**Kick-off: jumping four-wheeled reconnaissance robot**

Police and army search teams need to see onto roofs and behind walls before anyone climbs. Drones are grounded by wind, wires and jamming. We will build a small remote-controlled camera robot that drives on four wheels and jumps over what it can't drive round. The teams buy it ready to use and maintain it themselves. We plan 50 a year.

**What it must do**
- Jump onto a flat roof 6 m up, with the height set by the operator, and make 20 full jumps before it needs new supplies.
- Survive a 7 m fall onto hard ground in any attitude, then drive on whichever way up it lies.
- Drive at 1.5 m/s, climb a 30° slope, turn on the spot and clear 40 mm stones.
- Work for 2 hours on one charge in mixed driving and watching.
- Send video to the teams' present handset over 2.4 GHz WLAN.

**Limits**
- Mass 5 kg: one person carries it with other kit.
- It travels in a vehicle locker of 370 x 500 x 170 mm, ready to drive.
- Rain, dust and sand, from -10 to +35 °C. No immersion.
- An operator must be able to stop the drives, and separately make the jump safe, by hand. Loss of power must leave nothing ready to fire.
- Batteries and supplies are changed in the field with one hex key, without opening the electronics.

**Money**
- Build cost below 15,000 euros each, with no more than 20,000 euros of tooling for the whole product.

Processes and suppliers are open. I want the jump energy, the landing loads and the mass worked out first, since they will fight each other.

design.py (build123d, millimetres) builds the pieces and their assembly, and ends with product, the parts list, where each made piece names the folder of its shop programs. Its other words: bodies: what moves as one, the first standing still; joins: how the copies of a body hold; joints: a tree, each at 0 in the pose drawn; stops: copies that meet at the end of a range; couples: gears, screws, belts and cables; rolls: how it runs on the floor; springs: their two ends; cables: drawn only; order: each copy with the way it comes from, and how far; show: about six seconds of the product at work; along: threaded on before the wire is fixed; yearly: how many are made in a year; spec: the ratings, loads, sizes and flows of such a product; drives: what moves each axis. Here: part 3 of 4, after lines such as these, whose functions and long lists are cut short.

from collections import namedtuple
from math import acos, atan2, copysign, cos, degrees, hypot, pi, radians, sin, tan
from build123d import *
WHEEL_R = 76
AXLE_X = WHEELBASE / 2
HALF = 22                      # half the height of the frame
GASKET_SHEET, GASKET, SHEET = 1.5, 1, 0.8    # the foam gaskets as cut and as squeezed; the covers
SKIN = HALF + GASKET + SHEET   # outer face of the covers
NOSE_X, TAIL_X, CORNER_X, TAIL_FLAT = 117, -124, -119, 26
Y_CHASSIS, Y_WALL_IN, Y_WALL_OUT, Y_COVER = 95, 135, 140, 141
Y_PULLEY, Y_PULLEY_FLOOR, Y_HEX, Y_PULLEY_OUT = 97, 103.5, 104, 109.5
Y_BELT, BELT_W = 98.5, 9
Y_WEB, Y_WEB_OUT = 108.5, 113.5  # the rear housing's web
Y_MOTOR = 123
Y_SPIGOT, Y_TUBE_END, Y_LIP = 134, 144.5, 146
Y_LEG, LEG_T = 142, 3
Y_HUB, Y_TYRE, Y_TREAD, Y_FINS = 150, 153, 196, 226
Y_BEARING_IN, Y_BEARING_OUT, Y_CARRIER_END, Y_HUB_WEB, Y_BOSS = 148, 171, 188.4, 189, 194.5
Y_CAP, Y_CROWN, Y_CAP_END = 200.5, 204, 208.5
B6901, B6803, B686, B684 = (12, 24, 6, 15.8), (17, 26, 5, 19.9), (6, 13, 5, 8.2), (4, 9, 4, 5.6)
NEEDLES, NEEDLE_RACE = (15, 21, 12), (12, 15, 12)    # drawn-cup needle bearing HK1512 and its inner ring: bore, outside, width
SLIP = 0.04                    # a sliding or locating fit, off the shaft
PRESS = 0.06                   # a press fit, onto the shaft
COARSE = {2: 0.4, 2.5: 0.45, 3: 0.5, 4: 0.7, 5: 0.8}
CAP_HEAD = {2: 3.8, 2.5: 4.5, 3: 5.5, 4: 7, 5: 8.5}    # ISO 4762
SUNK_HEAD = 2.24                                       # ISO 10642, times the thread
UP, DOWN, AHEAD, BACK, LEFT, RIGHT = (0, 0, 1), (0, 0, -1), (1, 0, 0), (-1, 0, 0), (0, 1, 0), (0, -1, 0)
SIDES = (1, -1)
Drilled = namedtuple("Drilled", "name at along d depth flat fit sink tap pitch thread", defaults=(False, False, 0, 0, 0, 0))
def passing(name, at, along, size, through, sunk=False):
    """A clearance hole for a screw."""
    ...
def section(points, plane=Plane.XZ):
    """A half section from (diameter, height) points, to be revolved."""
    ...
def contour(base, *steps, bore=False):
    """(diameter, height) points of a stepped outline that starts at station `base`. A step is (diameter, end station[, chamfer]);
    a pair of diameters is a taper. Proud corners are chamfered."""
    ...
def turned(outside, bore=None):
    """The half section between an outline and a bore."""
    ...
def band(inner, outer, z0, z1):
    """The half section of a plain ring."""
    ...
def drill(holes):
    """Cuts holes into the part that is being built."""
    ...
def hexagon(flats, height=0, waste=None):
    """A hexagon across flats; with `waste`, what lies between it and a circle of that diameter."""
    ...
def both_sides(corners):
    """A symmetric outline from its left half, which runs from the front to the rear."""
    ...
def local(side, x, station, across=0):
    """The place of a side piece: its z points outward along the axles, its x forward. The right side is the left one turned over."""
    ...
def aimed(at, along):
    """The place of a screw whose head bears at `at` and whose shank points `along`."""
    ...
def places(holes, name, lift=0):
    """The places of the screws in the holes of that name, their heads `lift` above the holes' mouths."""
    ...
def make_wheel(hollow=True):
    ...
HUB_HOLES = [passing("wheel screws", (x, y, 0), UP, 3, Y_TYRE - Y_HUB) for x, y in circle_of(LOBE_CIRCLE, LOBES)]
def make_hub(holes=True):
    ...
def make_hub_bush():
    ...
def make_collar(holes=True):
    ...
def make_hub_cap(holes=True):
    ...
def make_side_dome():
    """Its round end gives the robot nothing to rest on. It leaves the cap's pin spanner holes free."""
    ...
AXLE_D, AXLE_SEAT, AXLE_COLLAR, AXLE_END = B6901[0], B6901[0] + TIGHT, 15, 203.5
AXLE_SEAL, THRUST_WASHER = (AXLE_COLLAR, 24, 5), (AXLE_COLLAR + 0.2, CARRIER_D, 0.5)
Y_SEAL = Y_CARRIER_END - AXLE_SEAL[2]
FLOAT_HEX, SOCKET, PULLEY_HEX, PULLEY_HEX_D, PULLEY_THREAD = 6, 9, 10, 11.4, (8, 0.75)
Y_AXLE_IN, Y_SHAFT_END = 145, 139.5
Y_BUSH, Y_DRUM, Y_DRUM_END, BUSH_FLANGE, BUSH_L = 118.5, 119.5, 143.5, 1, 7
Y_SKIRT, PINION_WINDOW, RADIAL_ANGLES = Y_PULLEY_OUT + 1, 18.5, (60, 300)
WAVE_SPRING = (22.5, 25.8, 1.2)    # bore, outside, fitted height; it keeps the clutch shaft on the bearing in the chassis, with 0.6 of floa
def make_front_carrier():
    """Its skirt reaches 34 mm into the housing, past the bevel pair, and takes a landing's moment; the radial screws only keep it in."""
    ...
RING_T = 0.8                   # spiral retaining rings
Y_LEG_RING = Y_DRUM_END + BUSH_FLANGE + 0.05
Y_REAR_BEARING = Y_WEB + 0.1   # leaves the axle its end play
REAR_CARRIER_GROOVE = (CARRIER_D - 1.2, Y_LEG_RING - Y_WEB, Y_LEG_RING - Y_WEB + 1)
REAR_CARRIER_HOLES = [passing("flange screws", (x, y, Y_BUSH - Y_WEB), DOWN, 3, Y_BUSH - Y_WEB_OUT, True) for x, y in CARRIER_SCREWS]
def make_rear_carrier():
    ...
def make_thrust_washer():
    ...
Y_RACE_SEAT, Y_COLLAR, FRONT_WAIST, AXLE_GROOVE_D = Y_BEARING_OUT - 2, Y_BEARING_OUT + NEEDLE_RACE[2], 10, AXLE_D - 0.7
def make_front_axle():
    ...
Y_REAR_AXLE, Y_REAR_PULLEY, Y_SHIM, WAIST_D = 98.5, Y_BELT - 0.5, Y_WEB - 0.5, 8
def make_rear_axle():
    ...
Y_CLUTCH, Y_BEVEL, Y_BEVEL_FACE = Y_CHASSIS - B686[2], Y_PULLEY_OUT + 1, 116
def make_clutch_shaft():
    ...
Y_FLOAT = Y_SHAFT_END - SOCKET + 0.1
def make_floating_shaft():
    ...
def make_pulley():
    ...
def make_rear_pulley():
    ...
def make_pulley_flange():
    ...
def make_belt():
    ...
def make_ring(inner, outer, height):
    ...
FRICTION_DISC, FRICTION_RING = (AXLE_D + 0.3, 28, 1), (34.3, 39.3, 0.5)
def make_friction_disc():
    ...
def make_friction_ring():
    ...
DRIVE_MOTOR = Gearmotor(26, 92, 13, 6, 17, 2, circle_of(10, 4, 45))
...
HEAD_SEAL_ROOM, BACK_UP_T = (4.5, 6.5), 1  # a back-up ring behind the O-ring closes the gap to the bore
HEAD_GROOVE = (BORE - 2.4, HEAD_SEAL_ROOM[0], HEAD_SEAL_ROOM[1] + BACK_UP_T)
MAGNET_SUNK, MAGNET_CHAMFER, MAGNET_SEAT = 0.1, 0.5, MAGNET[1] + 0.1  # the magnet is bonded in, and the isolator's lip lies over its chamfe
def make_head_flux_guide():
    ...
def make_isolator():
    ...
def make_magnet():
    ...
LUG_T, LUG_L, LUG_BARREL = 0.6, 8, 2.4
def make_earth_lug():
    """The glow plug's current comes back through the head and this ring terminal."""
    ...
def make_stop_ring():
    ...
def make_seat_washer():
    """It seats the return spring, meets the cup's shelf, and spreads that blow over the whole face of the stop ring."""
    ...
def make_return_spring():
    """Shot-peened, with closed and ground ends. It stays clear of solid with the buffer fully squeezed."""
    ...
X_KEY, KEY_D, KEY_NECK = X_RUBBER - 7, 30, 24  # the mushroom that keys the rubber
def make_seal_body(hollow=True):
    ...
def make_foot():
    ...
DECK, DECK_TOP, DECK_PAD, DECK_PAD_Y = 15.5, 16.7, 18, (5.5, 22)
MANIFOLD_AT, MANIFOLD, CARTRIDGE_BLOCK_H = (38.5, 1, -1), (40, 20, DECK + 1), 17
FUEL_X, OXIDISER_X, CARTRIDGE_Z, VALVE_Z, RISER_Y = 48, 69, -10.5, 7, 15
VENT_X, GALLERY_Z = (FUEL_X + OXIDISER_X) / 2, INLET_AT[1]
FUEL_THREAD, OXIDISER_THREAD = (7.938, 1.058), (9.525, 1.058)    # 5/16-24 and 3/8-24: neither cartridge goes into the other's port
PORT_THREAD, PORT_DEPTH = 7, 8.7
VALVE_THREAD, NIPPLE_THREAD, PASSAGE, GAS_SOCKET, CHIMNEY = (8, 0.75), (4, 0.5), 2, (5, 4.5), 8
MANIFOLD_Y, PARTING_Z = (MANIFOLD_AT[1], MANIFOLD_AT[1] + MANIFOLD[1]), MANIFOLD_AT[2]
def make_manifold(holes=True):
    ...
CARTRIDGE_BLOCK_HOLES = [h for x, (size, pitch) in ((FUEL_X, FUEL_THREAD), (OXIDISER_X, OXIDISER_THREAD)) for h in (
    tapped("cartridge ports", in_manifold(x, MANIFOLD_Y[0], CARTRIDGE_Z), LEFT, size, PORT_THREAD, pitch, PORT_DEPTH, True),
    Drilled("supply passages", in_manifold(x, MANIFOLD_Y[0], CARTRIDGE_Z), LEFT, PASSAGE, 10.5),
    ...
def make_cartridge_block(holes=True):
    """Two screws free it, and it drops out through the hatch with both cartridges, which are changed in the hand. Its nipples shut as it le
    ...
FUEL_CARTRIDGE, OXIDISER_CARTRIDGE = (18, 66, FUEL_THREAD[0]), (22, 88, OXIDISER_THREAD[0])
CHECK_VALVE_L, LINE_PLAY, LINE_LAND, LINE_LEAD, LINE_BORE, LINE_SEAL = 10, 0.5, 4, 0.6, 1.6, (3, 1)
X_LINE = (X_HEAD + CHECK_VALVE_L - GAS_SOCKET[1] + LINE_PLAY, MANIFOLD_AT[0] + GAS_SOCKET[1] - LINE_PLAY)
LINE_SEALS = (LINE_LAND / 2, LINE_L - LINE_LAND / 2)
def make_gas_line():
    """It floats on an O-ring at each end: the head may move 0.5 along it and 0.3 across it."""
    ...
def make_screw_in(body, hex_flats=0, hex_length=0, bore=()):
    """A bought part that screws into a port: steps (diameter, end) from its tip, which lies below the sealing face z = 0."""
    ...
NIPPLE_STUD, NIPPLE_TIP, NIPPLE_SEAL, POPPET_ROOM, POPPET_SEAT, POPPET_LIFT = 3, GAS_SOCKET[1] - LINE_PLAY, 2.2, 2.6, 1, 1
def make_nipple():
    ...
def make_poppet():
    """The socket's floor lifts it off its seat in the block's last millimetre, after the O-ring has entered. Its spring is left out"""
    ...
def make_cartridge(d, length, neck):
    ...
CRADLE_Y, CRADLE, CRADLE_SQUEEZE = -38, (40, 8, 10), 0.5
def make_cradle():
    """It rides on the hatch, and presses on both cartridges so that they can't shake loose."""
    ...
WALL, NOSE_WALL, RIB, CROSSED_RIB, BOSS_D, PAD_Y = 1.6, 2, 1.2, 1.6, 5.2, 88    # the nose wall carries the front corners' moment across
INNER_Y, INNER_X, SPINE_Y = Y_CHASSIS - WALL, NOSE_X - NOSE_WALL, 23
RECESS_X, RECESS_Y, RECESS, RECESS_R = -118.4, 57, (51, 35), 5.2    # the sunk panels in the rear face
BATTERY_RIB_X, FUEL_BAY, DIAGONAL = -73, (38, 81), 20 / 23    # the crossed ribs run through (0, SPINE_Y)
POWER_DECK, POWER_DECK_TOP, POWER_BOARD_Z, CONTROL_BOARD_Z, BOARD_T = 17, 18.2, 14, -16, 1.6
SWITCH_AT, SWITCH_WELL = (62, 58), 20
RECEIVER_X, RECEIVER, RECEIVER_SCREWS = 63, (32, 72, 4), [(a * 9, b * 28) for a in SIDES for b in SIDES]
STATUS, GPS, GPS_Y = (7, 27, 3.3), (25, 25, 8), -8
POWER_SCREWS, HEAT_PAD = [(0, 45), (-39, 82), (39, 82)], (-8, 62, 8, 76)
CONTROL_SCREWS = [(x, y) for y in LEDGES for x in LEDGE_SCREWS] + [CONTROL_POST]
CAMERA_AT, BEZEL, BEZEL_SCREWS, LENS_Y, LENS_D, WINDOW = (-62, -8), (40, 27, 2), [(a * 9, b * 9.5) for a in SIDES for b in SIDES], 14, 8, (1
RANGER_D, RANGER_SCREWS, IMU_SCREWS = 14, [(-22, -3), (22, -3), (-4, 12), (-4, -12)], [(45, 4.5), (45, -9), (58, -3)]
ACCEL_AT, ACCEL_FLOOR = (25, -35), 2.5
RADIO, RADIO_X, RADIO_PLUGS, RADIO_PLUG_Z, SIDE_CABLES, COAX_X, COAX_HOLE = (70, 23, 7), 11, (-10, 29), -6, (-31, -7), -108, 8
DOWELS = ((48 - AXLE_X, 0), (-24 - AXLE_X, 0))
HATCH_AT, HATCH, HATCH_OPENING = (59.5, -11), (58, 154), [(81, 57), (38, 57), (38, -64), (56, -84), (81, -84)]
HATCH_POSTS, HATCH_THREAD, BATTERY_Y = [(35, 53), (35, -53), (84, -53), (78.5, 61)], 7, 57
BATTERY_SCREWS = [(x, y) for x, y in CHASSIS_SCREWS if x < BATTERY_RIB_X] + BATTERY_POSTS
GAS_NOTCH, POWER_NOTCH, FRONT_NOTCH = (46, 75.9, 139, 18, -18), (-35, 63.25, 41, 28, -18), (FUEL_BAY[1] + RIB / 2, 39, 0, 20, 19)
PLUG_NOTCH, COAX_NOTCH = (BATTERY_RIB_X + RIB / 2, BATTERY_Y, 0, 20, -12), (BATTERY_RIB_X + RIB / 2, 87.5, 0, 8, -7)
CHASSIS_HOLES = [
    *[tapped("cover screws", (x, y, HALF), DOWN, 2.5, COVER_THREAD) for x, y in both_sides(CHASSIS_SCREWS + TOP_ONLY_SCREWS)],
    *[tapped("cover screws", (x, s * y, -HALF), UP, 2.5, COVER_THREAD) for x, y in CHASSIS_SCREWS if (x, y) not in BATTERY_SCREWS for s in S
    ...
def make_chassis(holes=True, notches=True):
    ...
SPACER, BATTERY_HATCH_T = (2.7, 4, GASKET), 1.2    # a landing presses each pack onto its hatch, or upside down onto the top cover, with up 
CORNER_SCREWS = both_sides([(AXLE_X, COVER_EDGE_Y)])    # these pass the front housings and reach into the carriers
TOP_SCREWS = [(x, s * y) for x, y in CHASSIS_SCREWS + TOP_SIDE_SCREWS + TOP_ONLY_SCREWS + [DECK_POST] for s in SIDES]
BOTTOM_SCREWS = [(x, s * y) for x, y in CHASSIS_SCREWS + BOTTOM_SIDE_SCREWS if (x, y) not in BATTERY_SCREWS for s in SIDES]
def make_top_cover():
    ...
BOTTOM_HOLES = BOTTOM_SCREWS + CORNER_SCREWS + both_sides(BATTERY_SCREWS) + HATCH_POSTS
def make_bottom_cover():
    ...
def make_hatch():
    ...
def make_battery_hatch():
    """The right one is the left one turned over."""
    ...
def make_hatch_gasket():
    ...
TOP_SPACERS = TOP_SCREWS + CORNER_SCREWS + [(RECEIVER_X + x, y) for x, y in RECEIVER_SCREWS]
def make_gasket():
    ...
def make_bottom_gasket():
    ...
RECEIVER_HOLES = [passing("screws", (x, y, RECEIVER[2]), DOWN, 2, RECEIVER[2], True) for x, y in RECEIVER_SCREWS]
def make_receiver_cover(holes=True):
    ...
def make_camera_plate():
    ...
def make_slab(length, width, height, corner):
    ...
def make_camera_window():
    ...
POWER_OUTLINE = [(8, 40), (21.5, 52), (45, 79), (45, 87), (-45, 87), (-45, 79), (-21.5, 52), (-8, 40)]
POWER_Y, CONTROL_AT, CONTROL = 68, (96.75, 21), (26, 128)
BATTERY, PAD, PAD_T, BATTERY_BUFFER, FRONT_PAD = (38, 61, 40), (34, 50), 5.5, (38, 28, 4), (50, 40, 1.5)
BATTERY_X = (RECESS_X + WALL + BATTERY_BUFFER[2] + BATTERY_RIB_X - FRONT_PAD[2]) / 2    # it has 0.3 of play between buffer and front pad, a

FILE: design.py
PLUG, PLUG_IN, PLUG_Z, RIBBON = (13, 10.2, 5.2), 4, 4, (30, 14, 0.5)    # XT30 plug; how deep it sits in the pack, and how high
BATTERY_ROOM = (-SKIN - GASKET, HALF + GASKET)    # from hatch to top cover; the foam pads are squeezed by 30%
BATTERY_Z = (sum(BATTERY_ROOM) - BATTERY[2]) / 2


def make_power_board():
    with BuildPart() as board:
        with BuildSketch():
            Polygon(*[(x, y - POWER_Y) for x, y in POWER_OUTLINE], align=None)
            with Locations(*[(x, y - POWER_Y) for x, y in POWER_SCREWS]):
                Circle(2.7 / 2, mode=Mode.SUBTRACT)
        extrude(amount=BOARD_T)
    return board.part

def make_control_board():
    with BuildPart() as board:
        with BuildSketch():
            Rectangle(*CONTROL)
            with Locations(*[(x - CONTROL_AT[0], y - CONTROL_AT[1]) for x, y in CONTROL_SCREWS]):
                Circle(2.2 / 2, mode=Mode.SUBTRACT)
        extrude(amount=BOARD_T)
    return board.part


def make_battery_pad():
    return make_slab(*PAD, PAD_T, 3)


def make_battery_buffer():
    """It carries the pack at launch, against the rear wall."""
    return make_slab(*BATTERY_BUFFER, 3)


def make_battery_front_pad():
    """It lies on the rib, round the plug's notch."""
    with BuildPart() as pad:
        with BuildSketch():
            RectangleRounded(*FRONT_PAD[:2], 3)
            with Locations((0, -HALF)):
                RectangleRounded(PLUG_NOTCH[3], -2 * PLUG_NOTCH[4], 3, mode=Mode.SUBTRACT)
        extrude(amount=FRONT_PAD[2])
    return pad.part


def make_pull_ribbon():
    """One end is stuck under the pack; the other hangs out when the hatch is off."""
    return make_slab(*RIBBON, 2)


def make_battery():
    with BuildPart() as pack:
        add(make_slab(*BATTERY, 3))
        fillet(pack.edges().group_by(Axis.Z)[-1], 2)
        with Locations((BATTERY[0] / 2 - PLUG_IN, 0, PLUG_Z)):
            Box(PLUG[0], PLUG[1] - PRESS, PLUG[2] - PRESS, align=(Align.MIN, Align.CENTER, Align.CENTER), mode=Mode.SUBTRACT)
    return pack.part


def make_battery_plug():
    with BuildPart() as plug:
        Box(*PLUG, align=(Align.MIN, Align.CENTER, Align.CENTER))
    return plug.part


def make_module(blocks, holes=(), rounds=()):
    """The outside of a bought module: blocks (x0, y0, x1, y1, z0, z1), round bosses (x, y, d, z0, z1) and holes."""
    with BuildPart() as module:
        for x0, y0, x1, y1, z0, z1 in blocks:
            with BuildSketch(Plane.XY.offset(z0)), Locations(((x0 + x1) / 2, (y0 + y1) / 2)):
                RectangleRounded(x1 - x0, y1 - y0, 1.5)
            extrude(amount=z1 - z0)
        for x, y, d, z0, z1 in rounds:
            with BuildSketch(Plane.XY.offset(z0)), Locations((x, y)):
                Circle(d / 2)
            extrude(amount=z1 - z0)
        drill(holes)
    return module.part


def tapped_face(spots, size=2, depth=5):
    return [Drilled("screws", (x, y, 0), DOWN, size, depth, True) for x, y in spots]


def make_camera():
    return make_module([(-17, -12.5, 17, 12.5, -12, 0)], tapped_face(BEZEL_SCREWS), [(0, 0, 12, 0, 1.5), (-LENS_Y, 0, 5, 0, 1.5), (LENS_Y, 0, 5, 0, 1.5)])  # lens M12 x 0.5


def make_ranger():
    return make_module([(-25.5, -7, 25.5, 3, -5.5, 0), (-8, -14.5, 8, 14.5, -5.5, 0), (-15, -7, 15, 9, -14, 0)], tapped_face(RANGER_SCREWS), [(0, 0, RANGER_D - 0.2, 0, 1.5)])


IMU_Y = 51.5
IMU_SPOTS = [(y - IMU_Y, z) for y, z in IMU_SCREWS]


def make_inertial_unit():
    return make_module([(-9, -11.5, 9.5, 9, -10, 0)], tapped_face(IMU_SPOTS))


def make_infrared_lamp():
    spots = [(y, station - Y_LAMP - LAMP_W / 2) for y, station in LAMP_SCREWS]
    return make_module([(-LAMP_H / 2, -LAMP_W / 2, LAMP_H / 2, LAMP_W / 2, 0, LAMP_T)], [passing("screws", (x, y, LAMP_T), DOWN, 2, LAMP_T, True) for x, y in spots])


def make_radio():
    return make_module([(-RADIO[0] / 2, -RADIO[1] / 2, RADIO[0] / 2, RADIO[1] / 2, 0, RADIO[2])], [passing("screws", (x - RADIO_X, 0, RADIO[2]), DOWN, 2.5, RADIO[2]) for x in (-20, 20)])


def make_accelerometer():
    return make_module([(-1, -8, 5, 8, 0, 3), (-4, -3, 5, 3, 0, 6)], [passing("screws", (2, s * 5.5, 3), DOWN, 2, 3) for s in SIDES])


def make_switch():
    """Its guard reaches into the cover's hole, and ends just under the cover's face."""
    guard = SKIN - DECK_TOP - 0.1
    with BuildPart() as switch:
        revolve(section([(0, -14), (10, -14), (10, -8), (12, -8), (12, 0), (SWITCH_WELL - 0.6, 0), (SWITCH_WELL - 0.6, guard), (SWITCH_WELL - 2.6, guard), (SWITCH_WELL - 4, 2),
                         (9, 2), (9, guard - 1.5), (8, guard - 1), (0, guard - 1)]), Axis.Z)
    return switch.part


def make_antenna():
    with BuildPart() as whip:
        revolve(section([(0, 0), (7.2, 0), (6.6, 21), (0, 21)]), Axis.Z)
        fillet(whip.edges().filter_by(GeomType.CIRCLE).sort_by(Axis.Z)[-1], 1.5)
    return whip.part


# ---------------------------------------------------------------- standard parts
def make_screw(size, length, head="cap"):
    tip = [(0, -length), (0.76 * size, -length), (size, 0.12 * size - length)]
    with BuildPart() as screw:
        if head == "cap":  # ISO 4762
            d, top = CAP_HEAD[size], size
            revolve(section(tip + [(size, 0), (d, 0), (d, 0.9 * top), (d - 0.2 * top, top), (0, top)]), Axis.Z)
        elif head == "button":  # ISO 7380
            d, top = 1.88 * size, 0.56 * size
            revolve(section(tip + [(size, 0), (d, 0), (d, 0.15 * top), (0.8 * d, 0.6 * top), (0.45 * d, top), (0, top)]), Axis.Z)
        elif head == "sunk":  # ISO 10642
            top = 0
            revolve(section(tip + [(size, -(SUNK_HEAD - 1) * size / 2), (SUNK_HEAD * size, 0), (0, 0)]), Axis.Z)
        else:  # ISO 4026
            top = 0
            revolve(section(tip + [(size, 0), (0, 0)]), Axis.Z)
        extrude(hexagon({"cap": 0.8, "set": 0.5}.get(head, 0.6) * size, top), -0.45 * size, mode=Mode.SUBTRACT)
    return screw.part


def make_nut(size, flats, height):
    with BuildPart() as nut:
        extrude(hexagon(flats), height)
        revolve(turned(contour(0, (flats * 1.16, height, min(flats * 0.08, height / 4))), contour(0, (size, height, 0), bore=True)), Axis.Z, mode=Mode.INTERSECT)
    return nut.part


BALLS = {B6803: 2.4}


def make_inner_ring(b):
    with BuildPart() as ring:
        add(make_ring(b[0], b[3], b[2]))
        if b in BALLS:
            with Locations((0, 0, b[2] / 2)):
                Torus((b[0] + b[1]) / 4, BALLS[b] / 2)
    return ring.part


def make_outer_ring(b):
    with BuildPart() as ring:
        revolve(turned(contour(0, (b[1], b[2])), contour(0, (b[3] + 0.1 * (b[3] - b[0]), b[2], 0), bore=True)), Axis.Z)
        if b in BALLS:
            with Locations((0, 0, b[2] / 2)):
                Torus((b[0] + b[1]) / 4, (BALLS[b] + SLIP) / 2, mode=Mode.SUBTRACT)
    return ring.part


def make_o_ring(bore, cord):
    with BuildPart() as ring:
        Torus((bore + cord) / 2, cord / 2)
    return ring.part


def make_open_ring(inner, outer, height, gap):
    with BuildPart() as ring:
        revolve(band(inner, outer, 0, height), Axis.Z)
        Box(outer, gap, 3 * height, align=(Align.MIN, Align.CENTER, Align.CENTER), mode=Mode.SUBTRACT)
    return ring.part


def make_disc_spring(inner, outer, thickness, height):
    with BuildPart() as spring:
        land, height = (outer - inner) / 5, height + PRELOAD
        under = [(inner, height - thickness), (inner + land, height - thickness), (outer - land, 0), (outer, 0)]
        revolve(section(under + [(d, z + thickness) for d, z in under[::-1]]), Axis.Z)
    return spring.part


def make_lip_seal(shaft, seat, width):
    with BuildPart() as seal:
        outer = seat + 0.2
        revolve(section([(outer, 0), (outer, width), (shaft + 1.5, width), (shaft - 0.3, 1.5), (shaft + 1.4, 1), (shaft + 3, width - 1), (seat - 2, width - 1), (seat - 2, 0)]), Axis.Z)
    return seal.part


def make_grommet(hole, bore):
    with BuildPart() as grommet:
        revolve(turned(contour(0, (hole + 0.3, WALL + 0.8), (hole + 2.5, WALL + 1.8)), contour(0, (bore, WALL + 1.8), bore=True)), Axis.Z)
    return grommet.part


def make_cable_insert(hole, bore, membrane):
    """It is slit, and goes round the leads after their plugs have passed the hole."""
    with BuildPart() as insert:
        revolve(turned(contour(0, (hole + 0.3, WALL + 0.8))), Axis.Z)
        revolve(band(0, bore, 0, WALL + 0.8 - membrane), Axis.Z, mode=Mode.SUBTRACT)
    return insert.part


def make_rib_seal(x, y, way, width, depth):
    """Sealant that is laid round the cables in a rib's notch."""
    return make_slab(width + 0.2, 3, abs(depth), 1.4)


def make_dowel(d, length):
    with BuildPart() as pin:
        revolve(turned(contour(0, (d, length, 0.1 * d))), Axis.Z)
    return pin.part


# ---------------------------------------------------------------- places
CORNERS = [(x, s) for x in (AXLE_X, -AXLE_X) for s in SIDES]    # front left, front right, rear left, rear right
FRAME = Pos(0, 0, WHEEL_R)
OVER = Rot(180, 0, 0)
FORWARD = Plane((0, 0, 0), x_dir=(0, 1, 0), z_dir=AHEAD).location
LEG_MOTOR_X = LEG_DRIVE_X - AXLE_X
CLUTCH_SPRING, LEG_SPRING = (8.2, 18, 0.7, 0.95), (*FRICTION_RING[:2], 0.7, Y_GEAR - FRICTION_RING[2] - Y_SPRING)
NUT_FLATS, NUT_H, PRELOAD = 13, 4, 0.3


def fore(station):
    return [local(s, AXLE_X, station) for s in SIDES]


def aft(station):
    return [local(s, -AXLE_X, station) for s in SIDES]


def all_round(station):
    return fore(station) + aft(station)


def leg_drive(station):
    return [local(s, LEG_MOTOR_X, station) for s in SIDES]


def wheel_drive(x):
    return [local(s, x, Y_MOTOR) * FORWARD for s in SIDES]


def lengthwise(x, y=0, z=0):
    return FRAME * Pos(x, y, z) * FORWARD


def port(x, station, z, side):
    """A port of the manifold that opens toward that side."""
    return FRAME * Pos(x, station, z) * Rot(-90 * side, 0, 0)


def flat_pair(z, thickness):
    """A flat piece about that height on the left, and turned over on the right."""
    return [FRAME * Pos(0, 0, z) * Rot(90 - 90 * s, 0, 0) * Pos(0, 0, -thickness / 2) for s in SIDES]


def in_notch(x, y, way, width, depth):
    return [FRAME * Pos(x, s * y, HALF - depth if depth > 0 else -HALF) * Rot(0, 0, s * way + 90) for s in SIDES]


def on_each(bases, spots):
    return [base * spot for base in bases for spot in spots]


# Screws by their job: thread, length, head. These, the pulley nuts, hub caps, piston flux guide and foot go in with thread locker, which also seals them;
# the screws of the hatches and the cartridge block, which the user undoes, go in dry.
SCREWS = {"Top screw": (2.5, 6, "cap"), "Bottom screw": (2.5, 6, "cap"), "Corner screw": (2.5, 8, "cap"), "Hatch screw": (2.5, 8, "cap"), "Battery hatch screw": (2.5, 10, "cap"), "Receiver screw": (2, 10, "sunk"),
          "Flange screw": (5, 16, "cap"), "Housing screw": (5, 25, "cap"), "Tie screw": (4, 50, "cap"), "Wall screw": (2, 8, "cap"), "Front carrier screw": (2.5, 6, "button"), "Rear carrier screw": (3, 10, "sunk"),
          "End plate screw": (2, 5, "cap"), "Actuator bolt": (5, 16, "cap"),
          "Wheel screw": (3, 50, "cap"), "Gearbox screw": (2, 6, "cap"), "Mount screw": (3, 10, "cap"), "Clamp screw": (2.5, 12, "sunk"), "Pinion set screw": (3, 4, "set"),
          "Leg gearbox screw": (2.5, 10, "cap"), "Coupler set screw": (4, 4, "set"), "Head screw": (2.5, 5, "set"), "Leg screw": (2, 8, "sunk"), "Manifold screw": (2.5, 6, "cap"),
          "Cartridge block screw": (3, 25, "button"), "Earth screw": (2.5, 5, "cap"), "Power board screw": (2.5, 6, "cap"), "Control board screw": (2, 6, "cap"), "Camera screw": (2, 8, "cap"), "Sensor screw": (2, 6, "cap"),
          "Accelerometer screw": (2, 5, "cap"), "Lamp screw": (2, 6, "sunk"), "Radio screw": (2.5, 12, "cap")}
SCREW_CLASS = dict.fromkeys(("Flange screw", "Housing screw", "Tie screw", "Actuator bolt"), " 12.9") | {"Rear carrier screw": " 10.9"}
STANDARD = {"cap": "ISO4762", "button": "ISO7380", "sunk": "ISO10642", "set": "ISO4026"}

if __name__ == "__main__":
    wheel, hub, collar, hub_cap, pulley, pulley_flange = make_wheel(), make_hub(), make_collar(), make_hub_cap(), make_pulley(), make_pulley_flange()
    rear_pulley, end_plate, drum_seal, spacer, side_dome = make_rear_pulley(), make_end_plate(), make_drum_seal(), make_ring(*SPACER), make_side_dome()
    wave_spring = make_ring(*WAVE_SPRING[:2], WAVE_SPRING[2] + PRELOAD)
    front_housing, rear_housing, side_wall, front_carrier, rear_carrier = make_front_housing(), make_rear_housing(), make_side_wall(), make_front_carrier(), make_rear_carrier()
    front_axle, rear_axle, clutch_shaft, floating_shaft, belt = make_front_axle(), make_rear_axle(), make_clutch_shaft(), make_floating_shaft(), make_belt()
    bevel_gear, bevel_pinion, friction_disc, motor_mount, motor_clamp = make_bevel_gear(), make_bevel_pinion(), make_friction_disc(), make_motor_mount(), make_motor_clamp()
    leg, drum, leg_gear, leg_pinion, coupler, friction_ring = make_leg(), make_clutch_drum(), make_leg_gear(), make_leg_pinion(), make_coupler(), make_friction_ring()
    power_board, battery_pad, battery, battery_plug, pull_ribbon = make_power_board(), make_battery_pad(), make_battery(), make_battery_plug(), make_pull_ribbon()
    battery_hatch, hatch_gasket, battery_buffer, front_pad = make_battery_hatch(), make_hatch_gasket(), make_battery_buffer(), make_battery_front_pad()
    wheel_motor, wheel_motor_shaft, leg_motor, leg_motor_shaft = make_gearmotor(DRIVE_MOTOR), make_motor_shaft(DRIVE_MOTOR), make_gearmotor(LEG_MOTOR), make_motor_shaft(LEG_MOTOR)
    inner, outer = ({b: make(b) for b in (B6901, B6803, B686, B684)} for make in (make_inner_ring, make_outer_ring))
    axle_bearings = fore(Y_BEARING_IN) + aft(Y_REAR_BEARING)
    needles, needle_race, thrust_washer, hub_bush = make_ring(NEEDLES[0] + SLIP, *NEEDLES[1:]), make_ring(*NEEDLE_RACE), make_thrust_washer(), make_hub_bush()
    screw = {key: make_screw(*key) for key in SCREWS.values()}
    fix = lambda name, spots: [spot * screw[SCREWS[name]] for spot in spots]
    lip_seal, bush, pulley_nut, switch_nut = make_lip_seal(*AXLE_SEAL), make_flanged_bush(), make_nut(PULLEY_THREAD[0], NUT_FLATS, NUT_H), make_nut(12, 14, 2)
    clutch_spring, leg_spring, shim, dowel = make_disc_spring(*CLUTCH_SPRING), make_disc_spring(*LEG_SPRING), make_ring(AXLE_D + 0.1, AXLE_COLLAR, Y_WEB - Y_SHIM), make_dowel(*DOWEL)
    axle_ring, drum_ring, leg_ring = (make_open_ring(d, d + 2 * w, RING_T, 1) for d, w in ((AXLE_GROOVE_D, 1.7), (DRUM_GROOVE[0], 2.2), (REAR_CARRIER_GROOVE[0], 2.7)))
    e_clip, track, angle_sensor = make_open_ring(5, 11, 0.7, 4.2), make_ring(*TRACK), make_screw_in([-4.5, (4, 0), (SENSOR_D, Y_RIM - 0.4 - Y_WEB_OUT)])
    lamp, switch, lens, thermal_pad = make_infrared_lamp(), make_switch(), make_screw_in([0, (LENS_D, BEZEL[2], 0), ((LENS_D - 1, 3), BEZEL[2] + 1.2, 0)]), make_slab(14, 12, 0.6, 1)
    valve_stem = [-9.5, (4 - SLIP, -7.5), (5, -4), (VALVE_THREAD[0], 0)]
    valve, regulator = make_screw_in(valve_stem + [(12, 28)], 10.4, 4), make_screw_in(valve_stem + [(13, 19)], 11.3, 5)
    grommet, motor_grommet, sleeving = make_cable_insert(*GROMMET), make_grommet(*MOTOR_GROMMET), make_ring(SLEEVING[0], SLEEVING[1] + 0.2, SLEEVING[2])
    fuel_seat, oxidiser_seat = (make_ring(1, round(size - pitch - 0.1, 1), PORT_DEPTH - PORT_THREAD) for size, pitch in (FUEL_THREAD, OXIDISER_THREAD))
    nipple, poppet, line_seal, wall_dowel = make_nipple(), make_poppet(), make_o_ring(*LINE_SEAL), make_dowel(*WALL_DOWEL)
    packs = [FRAME * Pos(BATTERY_X, s * BATTERY_Y, BATTERY_Z) for s in SIDES]
    gas_seal, power_seal, front_seal = make_rib_seal(*GAS_NOTCH), make_rib_seal(*POWER_NOTCH), make_rib_seal(*FRONT_NOTCH)
    lines = (FUEL_X, OXIDISER_X)
    decks = [FRAME * Pos(0, s * POWER_Y, POWER_BOARD_Z) * Rot(0, 0, 90 - 90 * s) * Rot(0, 180, 0) for s in SIDES]
    front_housings, rear_housings, side_walls = fore(Y_CHASSIS), aft(Y_CHASSIS), [local(s, 0, Y_WALL_IN) for s in SIDES]

    assembly = Compound(children=[
        FRAME * make_chassis(),  # Chassis-1
        FRAME * Pos(0, 0, HALF + GASKET - GASKET_SHEET) * make_gasket(),  # Cover gasket-1
        FRAME * Pos(0, 0, -HALF - GASKET) * make_bottom_gasket(),  # Bottom gasket-1
        *[FRAME * Pos(x, y, HALF) * spacer for x, y in TOP_SPACERS],  # Top spacer
        *[FRAME * Pos(x, y, -HALF - GASKET) * spacer for x, y in BOTTOM_HOLES],  # Bottom spacer
        *[FRAME * Pos(x, s * y, -SKIN - GASKET) * spacer for s in SIDES for x, y in BATTERY_SCREWS],  # Hatch spacer
        *[FRAME * Pos(BATTERY_X, s * BATTERY_Y, z) * battery_pad for s in SIDES for z in (BATTERY_ROOM[1] - PAD_T, BATTERY_ROOM[0])],  # Battery pad
        FRAME * Pos(0, 0, SKIN - SHEET) * make_top_cover(),  # Top cover-1
        FRAME * Pos(0, 0, -SKIN) * make_bottom_cover(),  # Bottom cover-1
        FRAME * Pos(*HATCH_AT, -SKIN - SHEET) * make_hatch(),  # Hatch-1
        FRAME * Pos(HATCH_AT[0], CRADLE_Y, -SKIN) * Rot(90, 0, 0) * make_cradle(),  # Cradle-1
        *[p * hatch_gasket for p in flat_pair(-SKIN - GASKET + GASKET_SHEET / 2, GASKET_SHEET)],  # Hatch gasket
        *[p * battery_hatch for p in flat_pair(-SKIN - GASKET - BATTERY_HATCH_T / 2, BATTERY_HATCH_T)],  # Battery hatch
        *fix("Battery hatch screw", [FRAME * Pos(x, y, -SKIN - GASKET - BATTERY_HATCH_T) * OVER for x, y in both_sides(BATTERY_SCREWS)]),  # Battery hatch screw
        FRAME * Pos(RECEIVER_X, 0, SKIN) * make_receiver_cover(),  # Receiver cover-1
        *fix("Top screw", [FRAME * Pos(x, y, SKIN) for x, y in TOP_SCREWS]),  # Top screw
        *fix("Bottom screw", [FRAME * Pos(x, y, -SKIN) * OVER for x, y in BOTTOM_SCREWS]),  # Bottom screw
        *fix("Corner screw", [FRAME * aimed((x, y, s * SKIN), (0, 0, -s)) for s in SIDES for x, y in CORNER_SCREWS]),  # Corner screw
        *fix("Hatch screw", [FRAME * Pos(x, y, -SKIN - SHEET) * OVER for x, y in HATCH_POSTS]),  # Hatch screw
        *fix("Receiver screw", on_each([FRAME * Pos(RECEIVER_X, 0, SKIN)], places(RECEIVER_HOLES, "screws"))),  # Receiver screw

        *[p * front_housing for p in front_housings],  # Front housing
        *[p * rear_housing for p in rear_housings],  # Rear housing
        *[p * side_wall for p in side_walls],  # Side wall
        *[p * end_plate for p in aft(Y_WALL_IN)],  # End plate
        *fix("End plate screw", on_each(rear_housings, places(REAR_HOUSING_HOLES, "end plate screws"))),  # End plate screw
        *[local(s, x, Y_CHASSIS - DOWEL[1] / 2) * dowel for s in SIDES for x, _ in DOWELS],  # Dowel
        *[p * Pos(x, y) * wall_dowel for p in aft(Y_WALL_IN - WALL_DOWEL[1] / 2) for x, y in WALL_DOWELS],  # Wall dowel
        *fix("Wall screw", on_each(side_walls, places(SIDE_WALL_HOLES, "wall screws"))),  # Wall screw
        *fix("Flange screw", on_each(front_housings, [Pos(x, y, TUBE_FLANGE_T) for x, y in FLANGE_SCREWS])),  # Flange screw
        *fix("Housing screw", on_each(rear_housings, places(REAR_HOUSING_HOLES, "housing screws"))),  # Housing screw
        *fix("Tie screw", on_each(side_walls, places(SIDE_WALL_HOLES, "tie screws"))),  # Tie screw
        *[p * front_carrier for p in fore(Y_SKIRT)],  # Front carrier
        *[p * rear_carrier for p in aft(Y_WEB)],  # Rear carrier
        *fix("Front carrier screw", on_each(front_housings, places(FRONT_HOUSING_HOLES, "carrier screws"))),  # Front carrier screw
        *fix("Rear carrier screw", on_each(aft(Y_WEB), places(REAR_CARRIER_HOLES, "flange screws"))),  # Rear carrier screw
        *[p * outer[B6901] for p in axle_bearings],  # Axle bearing outer
        *[p * inner[B6901] for p in axle_bearings],  # Axle bearing inner
        *[p * needles for p in all_round(Y_BEARING_OUT)],  # Needle bearing
        *[p * needle_race for p in all_round(Y_BEARING_OUT)],  # Needle race
        *[p * axle_ring for p in all_round(Y_BEARING_OUT - RING_T - 0.05)],  # Race ring
        *[p * lip_seal for p in all_round(Y_SEAL)],  # Lip seal
        *[p * thrust_washer for p in all_round(Y_HUB_WEB - THRUST_WASHER[2])],  # Thrust washer
        *[p * front_axle for p in fore(Y_AXLE_IN)],  # Front axle
        *[p * axle_ring for p in fore(Y_BEARING_IN - RING_T - 0.05)],  # Axle ring
        *[p * rear_axle for p in aft(Y_REAR_AXLE)],  # Rear axle
        *[p * shim for p in aft(Y_SHIM)],  # Shim

        *[p * wheel for p in all_round(Y_TYRE)],  # Wheel
        *[p * hub for p in all_round(Y_HUB)],  # Hub
        *[p * hub_bush for p in all_round(Y_HUB)],  # Hub bush
        *[p * collar for p in all_round(Y_TREAD)],  # Lobed collar
        *fix("Wheel screw", on_each(all_round(Y_HUB), places(HUB_HOLES, "wheel screws"))),  # Wheel screw
        *[p * hub_cap for p in all_round(Y_BOSS)],  # Hub cap
        *[p * side_dome for p in all_round(Y_CAP_END)],  # Side dome

        *[p * wheel_motor for p in wheel_drive(MOTOR_X)],  # Wheel gearmotor
        *[p * wheel_motor_shaft for p in wheel_drive(MOTOR_X - SHAFT_ROOT)],  # Wheel gearmotor shaft
        *[p * motor_mount for p in wheel_drive(MOTOR_X)],  # Motor mount
        *fix("Gearbox screw", on_each(wheel_drive(MOTOR_X), places(MOUNT_HOLES, "gearbox screws"))),  # Gearbox screw
        *fix("Mount screw", on_each(front_housings, places(FRONT_HOUSING_HOLES, "mount screws", MOUNT_T))),  # Mount screw
        *[p * motor_clamp for p in wheel_drive(CLAMP_X - CLAMP_T / 2)],  # Motor clamp
        *fix("Clamp screw", on_each(side_walls, places(SIDE_WALL_HOLES, "clamp screws"))),  # Clamp screw
        *[p * bevel_pinion for p in wheel_drive(AXLE_X)],  # Bevel pinion
        *fix("Pinion set screw", on_each(wheel_drive(AXLE_X), [aimed((PINION_HUB / 2, 0, -PINION_SCREW), BACK)])),  # Pinion set screw
        *[p * bevel_gear for p in fore(Y_MOTOR)],  # Bevel gear
        *[p * clutch_shaft for p in fore(Y_CLUTCH)],  # Clutch shaft
        *[p * friction_disc for p in fore(Y_PULLEY_OUT)],  # Friction disc
        *[p * OVER * clutch_spring for p in fore(Y_PULLEY_FLOOR) + fore(Y_PULLEY_FLOOR - CLUTCH_SPRING[2])],  # Clutch spring
        *[p * pulley_nut for p in fore(Y_PULLEY_FLOOR - sum(CLUTCH_SPRING[2:]) - NUT_H) + aft(Y_PULLEY_FLOOR - NUT_H)],  # Pulley nut
        *[p * floating_shaft for p in fore(Y_FLOAT)],  # Floating shaft
        *[p * outer[B686] for p in fore(Y_CLUTCH)],  # Small clutch bearing outer
        *[p * inner[B686] for p in fore(Y_CLUTCH)],  # Small clutch bearing inner
        *[p * outer[B6803] for p in fore(Y_SPIGOT)],  # Large clutch bearing outer
        *[p * inner[B6803] for p in fore(Y_SPIGOT)],  # Large clutch bearing inner
        *[p * wave_spring for p in fore(Y_SPIGOT + B6803[2] - PRELOAD / 2)],  # Wave spring
        *[p * pulley for p in fore(Y_PULLEY)],  # Pulley
        *[p * pulley_flange for p in fore(Y_PULLEY)],  # Pulley flange
        *[p * rear_pulley for p in aft(Y_REAR_PULLEY)],  # Rear pulley
        *[local(s, 0, Y_BELT) * belt for s in SIDES],  # Belt

        *[p * leg_motor for p in leg_drive(Y_WEB)],  # Leg gearmotor
        *[p * leg_motor_shaft for p in leg_drive(Y_WEB - SHAFT_ROOT)],  # Leg gearmotor shaft
        *fix("Leg gearbox screw", on_each(rear_housings, places(REAR_HOUSING_HOLES, "gearbox screws"))),  # Leg gearbox screw
        *[p * coupler for p in leg_drive(Y_COUPLER)],  # Coupler
        *fix("Coupler set screw", on_each(leg_drive(Y_COUPLER_SCREW), [aimed((COUPLER_D / 2, 0, 0), BACK)])),  # Coupler set screw
        *[p * leg_pinion for p in leg_drive(Y_SPUR)],  # Leg pinion
        *[p * Rot(0, 0, 180) * e_clip for p in leg_drive(Y_CLIP)],  # E-clip

        *[p * outer[B684] for p in leg_drive(Y_WALL_IN)],  # Coupler bearing outer
        *[p * inner[B684] for p in leg_drive(Y_WALL_IN)],  # Coupler bearing inner
        *[p * Rot(0, 0, 180 / GEAR_TEETH) * leg_gear for p in aft(Y_GEAR)],  # Leg gear
        *[p * friction_ring for p in aft(Y_GEAR - FRICTION_RING[2]) + aft(Y_GEAR + GEAR_W)],  # Friction ring
        *[p * OVER * leg_spring for p in aft(Y_SPRING + LEG_SPRING[3])],  # Leg clutch spring
        *[p * drum_ring for p in aft(Y_SPRING - RING_T)],  # Drum ring
        *[p * drum for p in aft(Y_DRUM)],  # Clutch drum
        *[p * drum_seal for p in aft(Y_RIM_END)],  # Drum seal
        *[p * bush for p in aft(Y_BUSH) + [p * OVER for p in aft(Y_DRUM_END + BUSH_FLANGE)]],  # Flanged bush
        *[p * leg_ring for p in aft(Y_LEG_RING + 0.05)],  # Carrier ring
        *[p * track for p in aft(Y_DRUM_FACE)],  # Magnetic ring
        *[p * Pos(*SENSOR_AT) * angle_sensor for p in aft(Y_WEB_OUT)],  # Angle sensor
        *[p * leg for p in aft(Y_LEG)],  # Leg
        *fix("Leg screw", on_each(aft(Y_LEG), places(LEG_HOLES, "leg screws"))),  # Leg screw

        lengthwise(X_FLANGE) * make_cylinder(),  # Cylinder-1
        lengthwise(X_LATCH) * make_head_flux_guide(),  # Head flux guide-1
        lengthwise(X_LATCH) * make_isolator(),  # Isolator-1
        lengthwise(X_LATCH + MAGNET_SUNK) * make_magnet(),  # Ring magnet-1
        lengthwise(X_LATCH + sum(HEAD_SEAL_ROOM) / 2) * make_o_ring(25, 1.5),  # Head seal-1
        lengthwise(X_LATCH + HEAD_SEAL_ROOM[1]) * make_open_ring(HEAD_GROOVE[0], BORE, BACK_UP_T, 0.2),  # Back-up ring-1
        *fix("Head screw", on_each([lengthwise(X_FLANGE)], places(CYLINDER_HOLES, "head screws", -DIMPLE - 0.1))),  # Head screw
        lengthwise(X_HEAD, *GLOW_AT) * make_screw_in([-5.6, (GLOW_THREAD[0], 0), (9, 4.5), (5, 6.5), (2, 11)], 8, 4.5),  # Glow plug-1
        lengthwise(X_HEAD, *EARTH_AT) * make_earth_lug(),  # Earth lug-1
        *fix("Earth screw", [lengthwise(X_HEAD + LUG_T, *EARTH_AT)]),  # Earth screw
        lengthwise(X_HEAD, *INLET_AT) * make_screw_in([-STUD_L, (5, 0), (8, CHECK_VALVE_L)], 7, 5, [(1.2, -STUD_L, CHECK_VALVE_L), (GAS_SOCKET[0], CHECK_VALVE_L - GAS_SOCKET[1], CHECK_VALVE_L)]),  # Check valve-1
        lengthwise(X_COLLAR_END) * make_gland(),  # Vent gland-1
        lengthwise(X_BUSH_END) * make_rod_bush(),  # Rod bush-1
        lengthwise(X_WIPER) * make_lip_seal(*WIPER),  # Dirt seal-1
        lengthwise(X_BUFFER) * make_buffer(),  # Buffer-1
        lengthwise(X_CUP) * make_stop_cup(),  # Stop cup-1
        *fix("Actuator bolt", on_each([FRAME], places(CHASSIS_HOLES, "actuator bolts", TAIL_X - X_COLLAR))),  # Actuator bolt
        lengthwise(X_STUD) * make_piston(),  # Piston-1
        lengthwise(X_GUIDE) * make_piston_flux_guide(),  # Piston flux guide-1
        lengthwise(X_NOZZLE) * make_nozzle(),  # Nozzle-1
        lengthwise((X_DOVETAIL + X_LATCH) / 2) * make_o_ring(*FACE_SEAL),  # Face seal-1
        lengthwise(X_PISTON_RING) * make_open_ring(*PISTON_RING, 0.2),  # Piston ring-1
        lengthwise(X_WEAR_RING) * make_open_ring(*WEAR_RING, 1),  # Wear ring-1
        lengthwise(X_WASHER) * make_stop_ring(),  # Stop ring-1
        lengthwise(X_SPRING) * make_seat_washer(),  # Seat washer-1
        lengthwise(X_BUSH) * make_return_spring(),  # Return spring-1
        lengthwise(X_KEY) * make_seal_body(),  # Seal body-1
        lengthwise(X_SOLE) * make_foot(),  # Foot-1

        FRAME * Pos(*MANIFOLD_AT) * make_manifold(),  # Manifold-1
        *fix("Manifold screw", on_each([FRAME], places(CHASSIS_HOLES, "manifold screws"))),  # Manifold screw
        *[port(x, MANIFOLD_Y[0], VALVE_Z, -1) * valve for x in lines],  # Solenoid valve
        port(VENT_X, MANIFOLD_Y[1], GALLERY_Z, 1) * valve,  # Vent valve-1
        port(VENT_X, MANIFOLD_Y[0], GALLERY_Z, -1) * make_screw_in([-STUD_L, (5, 0), (8, 17)], 7, 4),  # Pressure sensor-1
        FRAME * Pos(*MANIFOLD_AT) * make_cartridge_block(),  # Cartridge block-1
        *fix("Cartridge block screw", on_each([FRAME * Pos(*MANIFOLD_AT)], places(CARTRIDGE_BLOCK_HOLES, "block screws"))),  # Cartridge block screw
        *[FRAME * Pos(x, RISER_Y, PARTING_Z) * nipple for x in lines],  # Nipple
        *[FRAME * Pos(x, RISER_Y, PARTING_Z) * poppet for x in lines],  # Nipple poppet
        *[FRAME * Pos(x, RISER_Y, PARTING_Z + NIPPLE_SEAL) * line_seal for x in lines],  # Nipple seal
        port(FUEL_X, MANIFOLD_Y[1], CARTRIDGE_Z, 1) * regulator,  # Fuel regulator-1
        port(OXIDISER_X, MANIFOLD_Y[1], CARTRIDGE_Z, 1) * regulator,  # Regulator-1
        port(FUEL_X, MANIFOLD_Y[0] + PORT_DEPTH, CARTRIDGE_Z, -1) * fuel_seat,  # Fuel piercing seat-1
        port(OXIDISER_X, MANIFOLD_Y[0] + PORT_DEPTH, CARTRIDGE_Z, -1) * oxidiser_seat,  # Piercing seat-1
        port(FUEL_X, MANIFOLD_Y[0] + PORT_THREAD, CARTRIDGE_Z, -1) * make_cartridge(*FUEL_CARTRIDGE),  # Fuel cartridge-1
        port(OXIDISER_X, MANIFOLD_Y[0] + PORT_THREAD, CARTRIDGE_Z, -1) * make_cartridge(*OXIDISER_CARTRIDGE),  # Oxidiser cartridge-1
        lengthwise(X_LINE[0], *INLET_AT) * make_gas_line(),  # Gas line-1
        *[lengthwise(X_LINE[0] + z, *INLET_AT) * line_seal for z in LINE_SEALS],  # Line seal

        *[p * power_board for p in decks],  # Power board
        *[FRAME * Pos(0, s * (HEAT_PAD[1] + HEAT_PAD[3]) / 2, POWER_BOARD_Z - 0.04) * thermal_pad for s in SIDES],  # Thermal pad
        *fix("Power board screw", on_each([FRAME], places(CHASSIS_HOLES, "power board screws", BOARD_T))),  # Power board screw
        FRAME * Pos(*CONTROL_AT, CONTROL_BOARD_Z - BOARD_T) * make_control_board(),  # Control board-1
        *fix("Control board screw", on_each([FRAME], places(CHASSIS_HOLES, "control board screws", BOARD_T))),  # Control board screw
        *[p * battery for p in packs],  # Battery
        *[p * Pos(BATTERY[0] / 2 - PLUG_IN, 0, PLUG_Z) * battery_plug for p in packs],  # Battery plug
        *[p * Pos(BATTERY[0] / 2, 0, -RIBBON[2]) * pull_ribbon for p in packs],  # Pull ribbon
        *[lengthwise(BATTERY_RIB_X - FRONT_PAD[2], s * BATTERY_Y) * front_pad for s in SIDES],  # Battery front pad
        *[lengthwise(RECESS_X + WALL, s * RECESS_Y) * battery_buffer for s in SIDES],  # Battery buffer
        FRAME * Pos(SWITCH_AT[0], SWITCH_AT[1], DECK_TOP) * switch,  # Main switch-1
        FRAME * Pos(SWITCH_AT[0], -SWITCH_AT[1], DECK_TOP) * switch,  # Arming switch-1
        *[FRAME * Pos(SWITCH_AT[0], s * SWITCH_AT[1], DECK - 2) * switch_nut for s in SIDES],  # Switch nut
        lengthwise(INNER_X, *CAMERA_AT) * make_camera(),  # Camera-1
        lengthwise(NOSE_X, *CAMERA_AT) * make_camera_plate(),  # Camera plate-1
        lengthwise(NOSE_X, *CAMERA_AT) * make_camera_window(),  # Camera window-1
        *[lengthwise(NOSE_X, CAMERA_AT[0] + s * LENS_Y, CAMERA_AT[1]) * lens for s in SIDES],  # Lamp lens
        *fix("Camera screw", on_each([FRAME], places(CHASSIS_HOLES, "camera screws", BEZEL[2]))),  # Camera screw
        lengthwise(INNER_X) * make_ranger(),  # Laser ranger-1
        lengthwise(INNER_X, IMU_Y) * make_inertial_unit(),  # Inertial unit-1
        *fix("Sensor screw", on_each([FRAME], places(CHASSIS_HOLES, "sensor screws"))),  # Sensor screw
        FRAME * Pos(*ACCEL_AT, ACCEL_FLOOR) * make_accelerometer(),  # Accelerometer-1
        *fix("Accelerometer screw", on_each([FRAME], places(CHASSIS_HOLES, "accelerometer screws", 3))),  # Accelerometer screw
        FRAME * Pos(RECEIVER_X, GPS_Y, DECK_TOP) * make_slab(*GPS, 2),  # Satellite receiver-1
        FRAME * Pos(0, 0, SKIN - STATUS[2]) * make_slab(*STATUS, 1.2),  # Status light-1
        *[p * Pos(LAMP_X, 0, 0) * FORWARD * lamp for p in fore(Y_LAMP + LAMP_W / 2)],  # Infrared lamp
        *fix("Lamp screw", on_each(front_housings, places(FRONT_HOUSING_HOLES, "lamp screws", LAMP_T))),  # Lamp screw
        local(1, RADIO_X, Y_CHASSIS) * make_radio(),  # Radio-1
        *fix("Radio screw", on_each([FRAME], places(CHASSIS_HOLES, "radio screws", RADIO[2]))),  # Radio screw
        *[Pos(0, 0, SIDE_CABLES[1]) * local(s, SIDE_CABLES[0], INNER_Y - 0.8) * grommet for s in SIDES],  # Grommet
        *[p * motor_grommet for p in leg_drive(INNER_Y - 0.8)],  # Motor grommet
        Pos(0, 0, ANTENNA_Z) * local(1, COAX_X, Y_CHASSIS - 3) * make_ring(0, COAX_HOLE + 0.9, 3),  # Coax seal-1
        *[p * gas_seal for p in in_notch(*GAS_NOTCH)],  # Gas bay seal
        *[p * power_seal for p in in_notch(*POWER_NOTCH)],  # Power bay seal
        *[p * front_seal for p in in_notch(*FRONT_NOTCH)],  # Front bay seal
        *[p * Pos(*LAMP_WIRE, TUBE_FLANGE_T - SLEEVING[2]) * sleeving for p in front_housings],  # Wire sleeve
        lengthwise(CORNER_X, ANTENNA_Y, ANTENNA_Z) * OVER * make_screw_in([-4, (SMA[0], 0), (9, 2), (SMA[0], 4), (9, 9)], 8, 9),  # Antenna connector-1
        lengthwise(CORNER_X - 9, ANTENNA_Y, ANTENNA_Z) * OVER * make_antenna(),  # Antenna-1
        lengthwise(CORNER_X, -ANTENNA_Y, -ANTENNA_Z) * OVER * make_screw_in([-4, (SMA[0], 0), (8.5, 1)]),  # Blanking plug-1
    ])


# ---------------------------------------------------------------- product
SIDE_NAMES = ("left", "right")
BRIGHT, STEEL, POLISHED = "aluminium", "steel", "polished aluminium"
AL6061, AL7075, AL5052, CRMO = "aluminium 6061-T6", "aluminium 7075-T6", "aluminium 5052-H32", "alloy steel 42CrMo4"
WHEEL_GEARBOX, LEG_GEARBOX = 21, 150
WHEEL_MOTOR = f"brushed DC motor 26 mm, 18 V 60 W, with encoder and planetary gearbox {WHEEL_GEARBOX}:1"
LEG_MOTOR_NAME = f"brushed DC motor 22 mm, 18 V 14 W, with planetary gearbox {LEG_GEARBOX}:1"
SEALANT = {"Gas bay seal": 2, "Power bay seal": 2, "Front bay seal": 2}
NIPPLE = "self-sealing plug-in nipple M4 x 0.5 with sprung poppet, for a 5 mm socket, 25 bar, stainless"
ANTENNA = "stub antenna 2.4 GHz on an SMA bulkhead"


def copies(name, count=1, group=0):
    """The copies of one side or corner, where each has `count` of them."""
    return [f"{name}-{group * count + k + 1}" for k in range(count)]


def each(names, group):
    return [f"{name}-{group + 1}" for name in names]


def thread(male, d, pitch, start, end):
    return {"male": male, "d": d, "pitch": pitch, "from": list(start), "to": list(end)}


def on_axis(male, size, z0, z1):
    return thread(male, *size, (0, 0, z0), (0, 0, z1))


def tapped_threads(holes):
    return [thread(False, h.tap, h.pitch, h.at, [a + b * h.thread for a, b in zip(h.at, h.along)]) for h in holes if h.tap]


def screw_holes(spots, size=2, depth=5):
    return [thread(False, size, COARSE[size], (x, y, 0), (x, y, -depth)) for x, y in spots]


def made(name, material, finish, **more):
    return {name: {"folder": name.lower().replace(" ", "_"), "material": material, "finish": finish, **more}}


def bought(name, what, finish=None, grams=None, **more):
    return {name: {"bought": what, **({"finish": finish} if finish else {}), **({"grams": grams} if grams else {}), **more}}


def bearing(name, number, grams):
    return bought(name + " outer", f"BEARING {number} 2RS", grams=round(0.7 * grams, 1)) | bought(name + " inner", f"BEARING {number} 2RS", grams=round(0.3 * grams, 1))


PIECES = {}
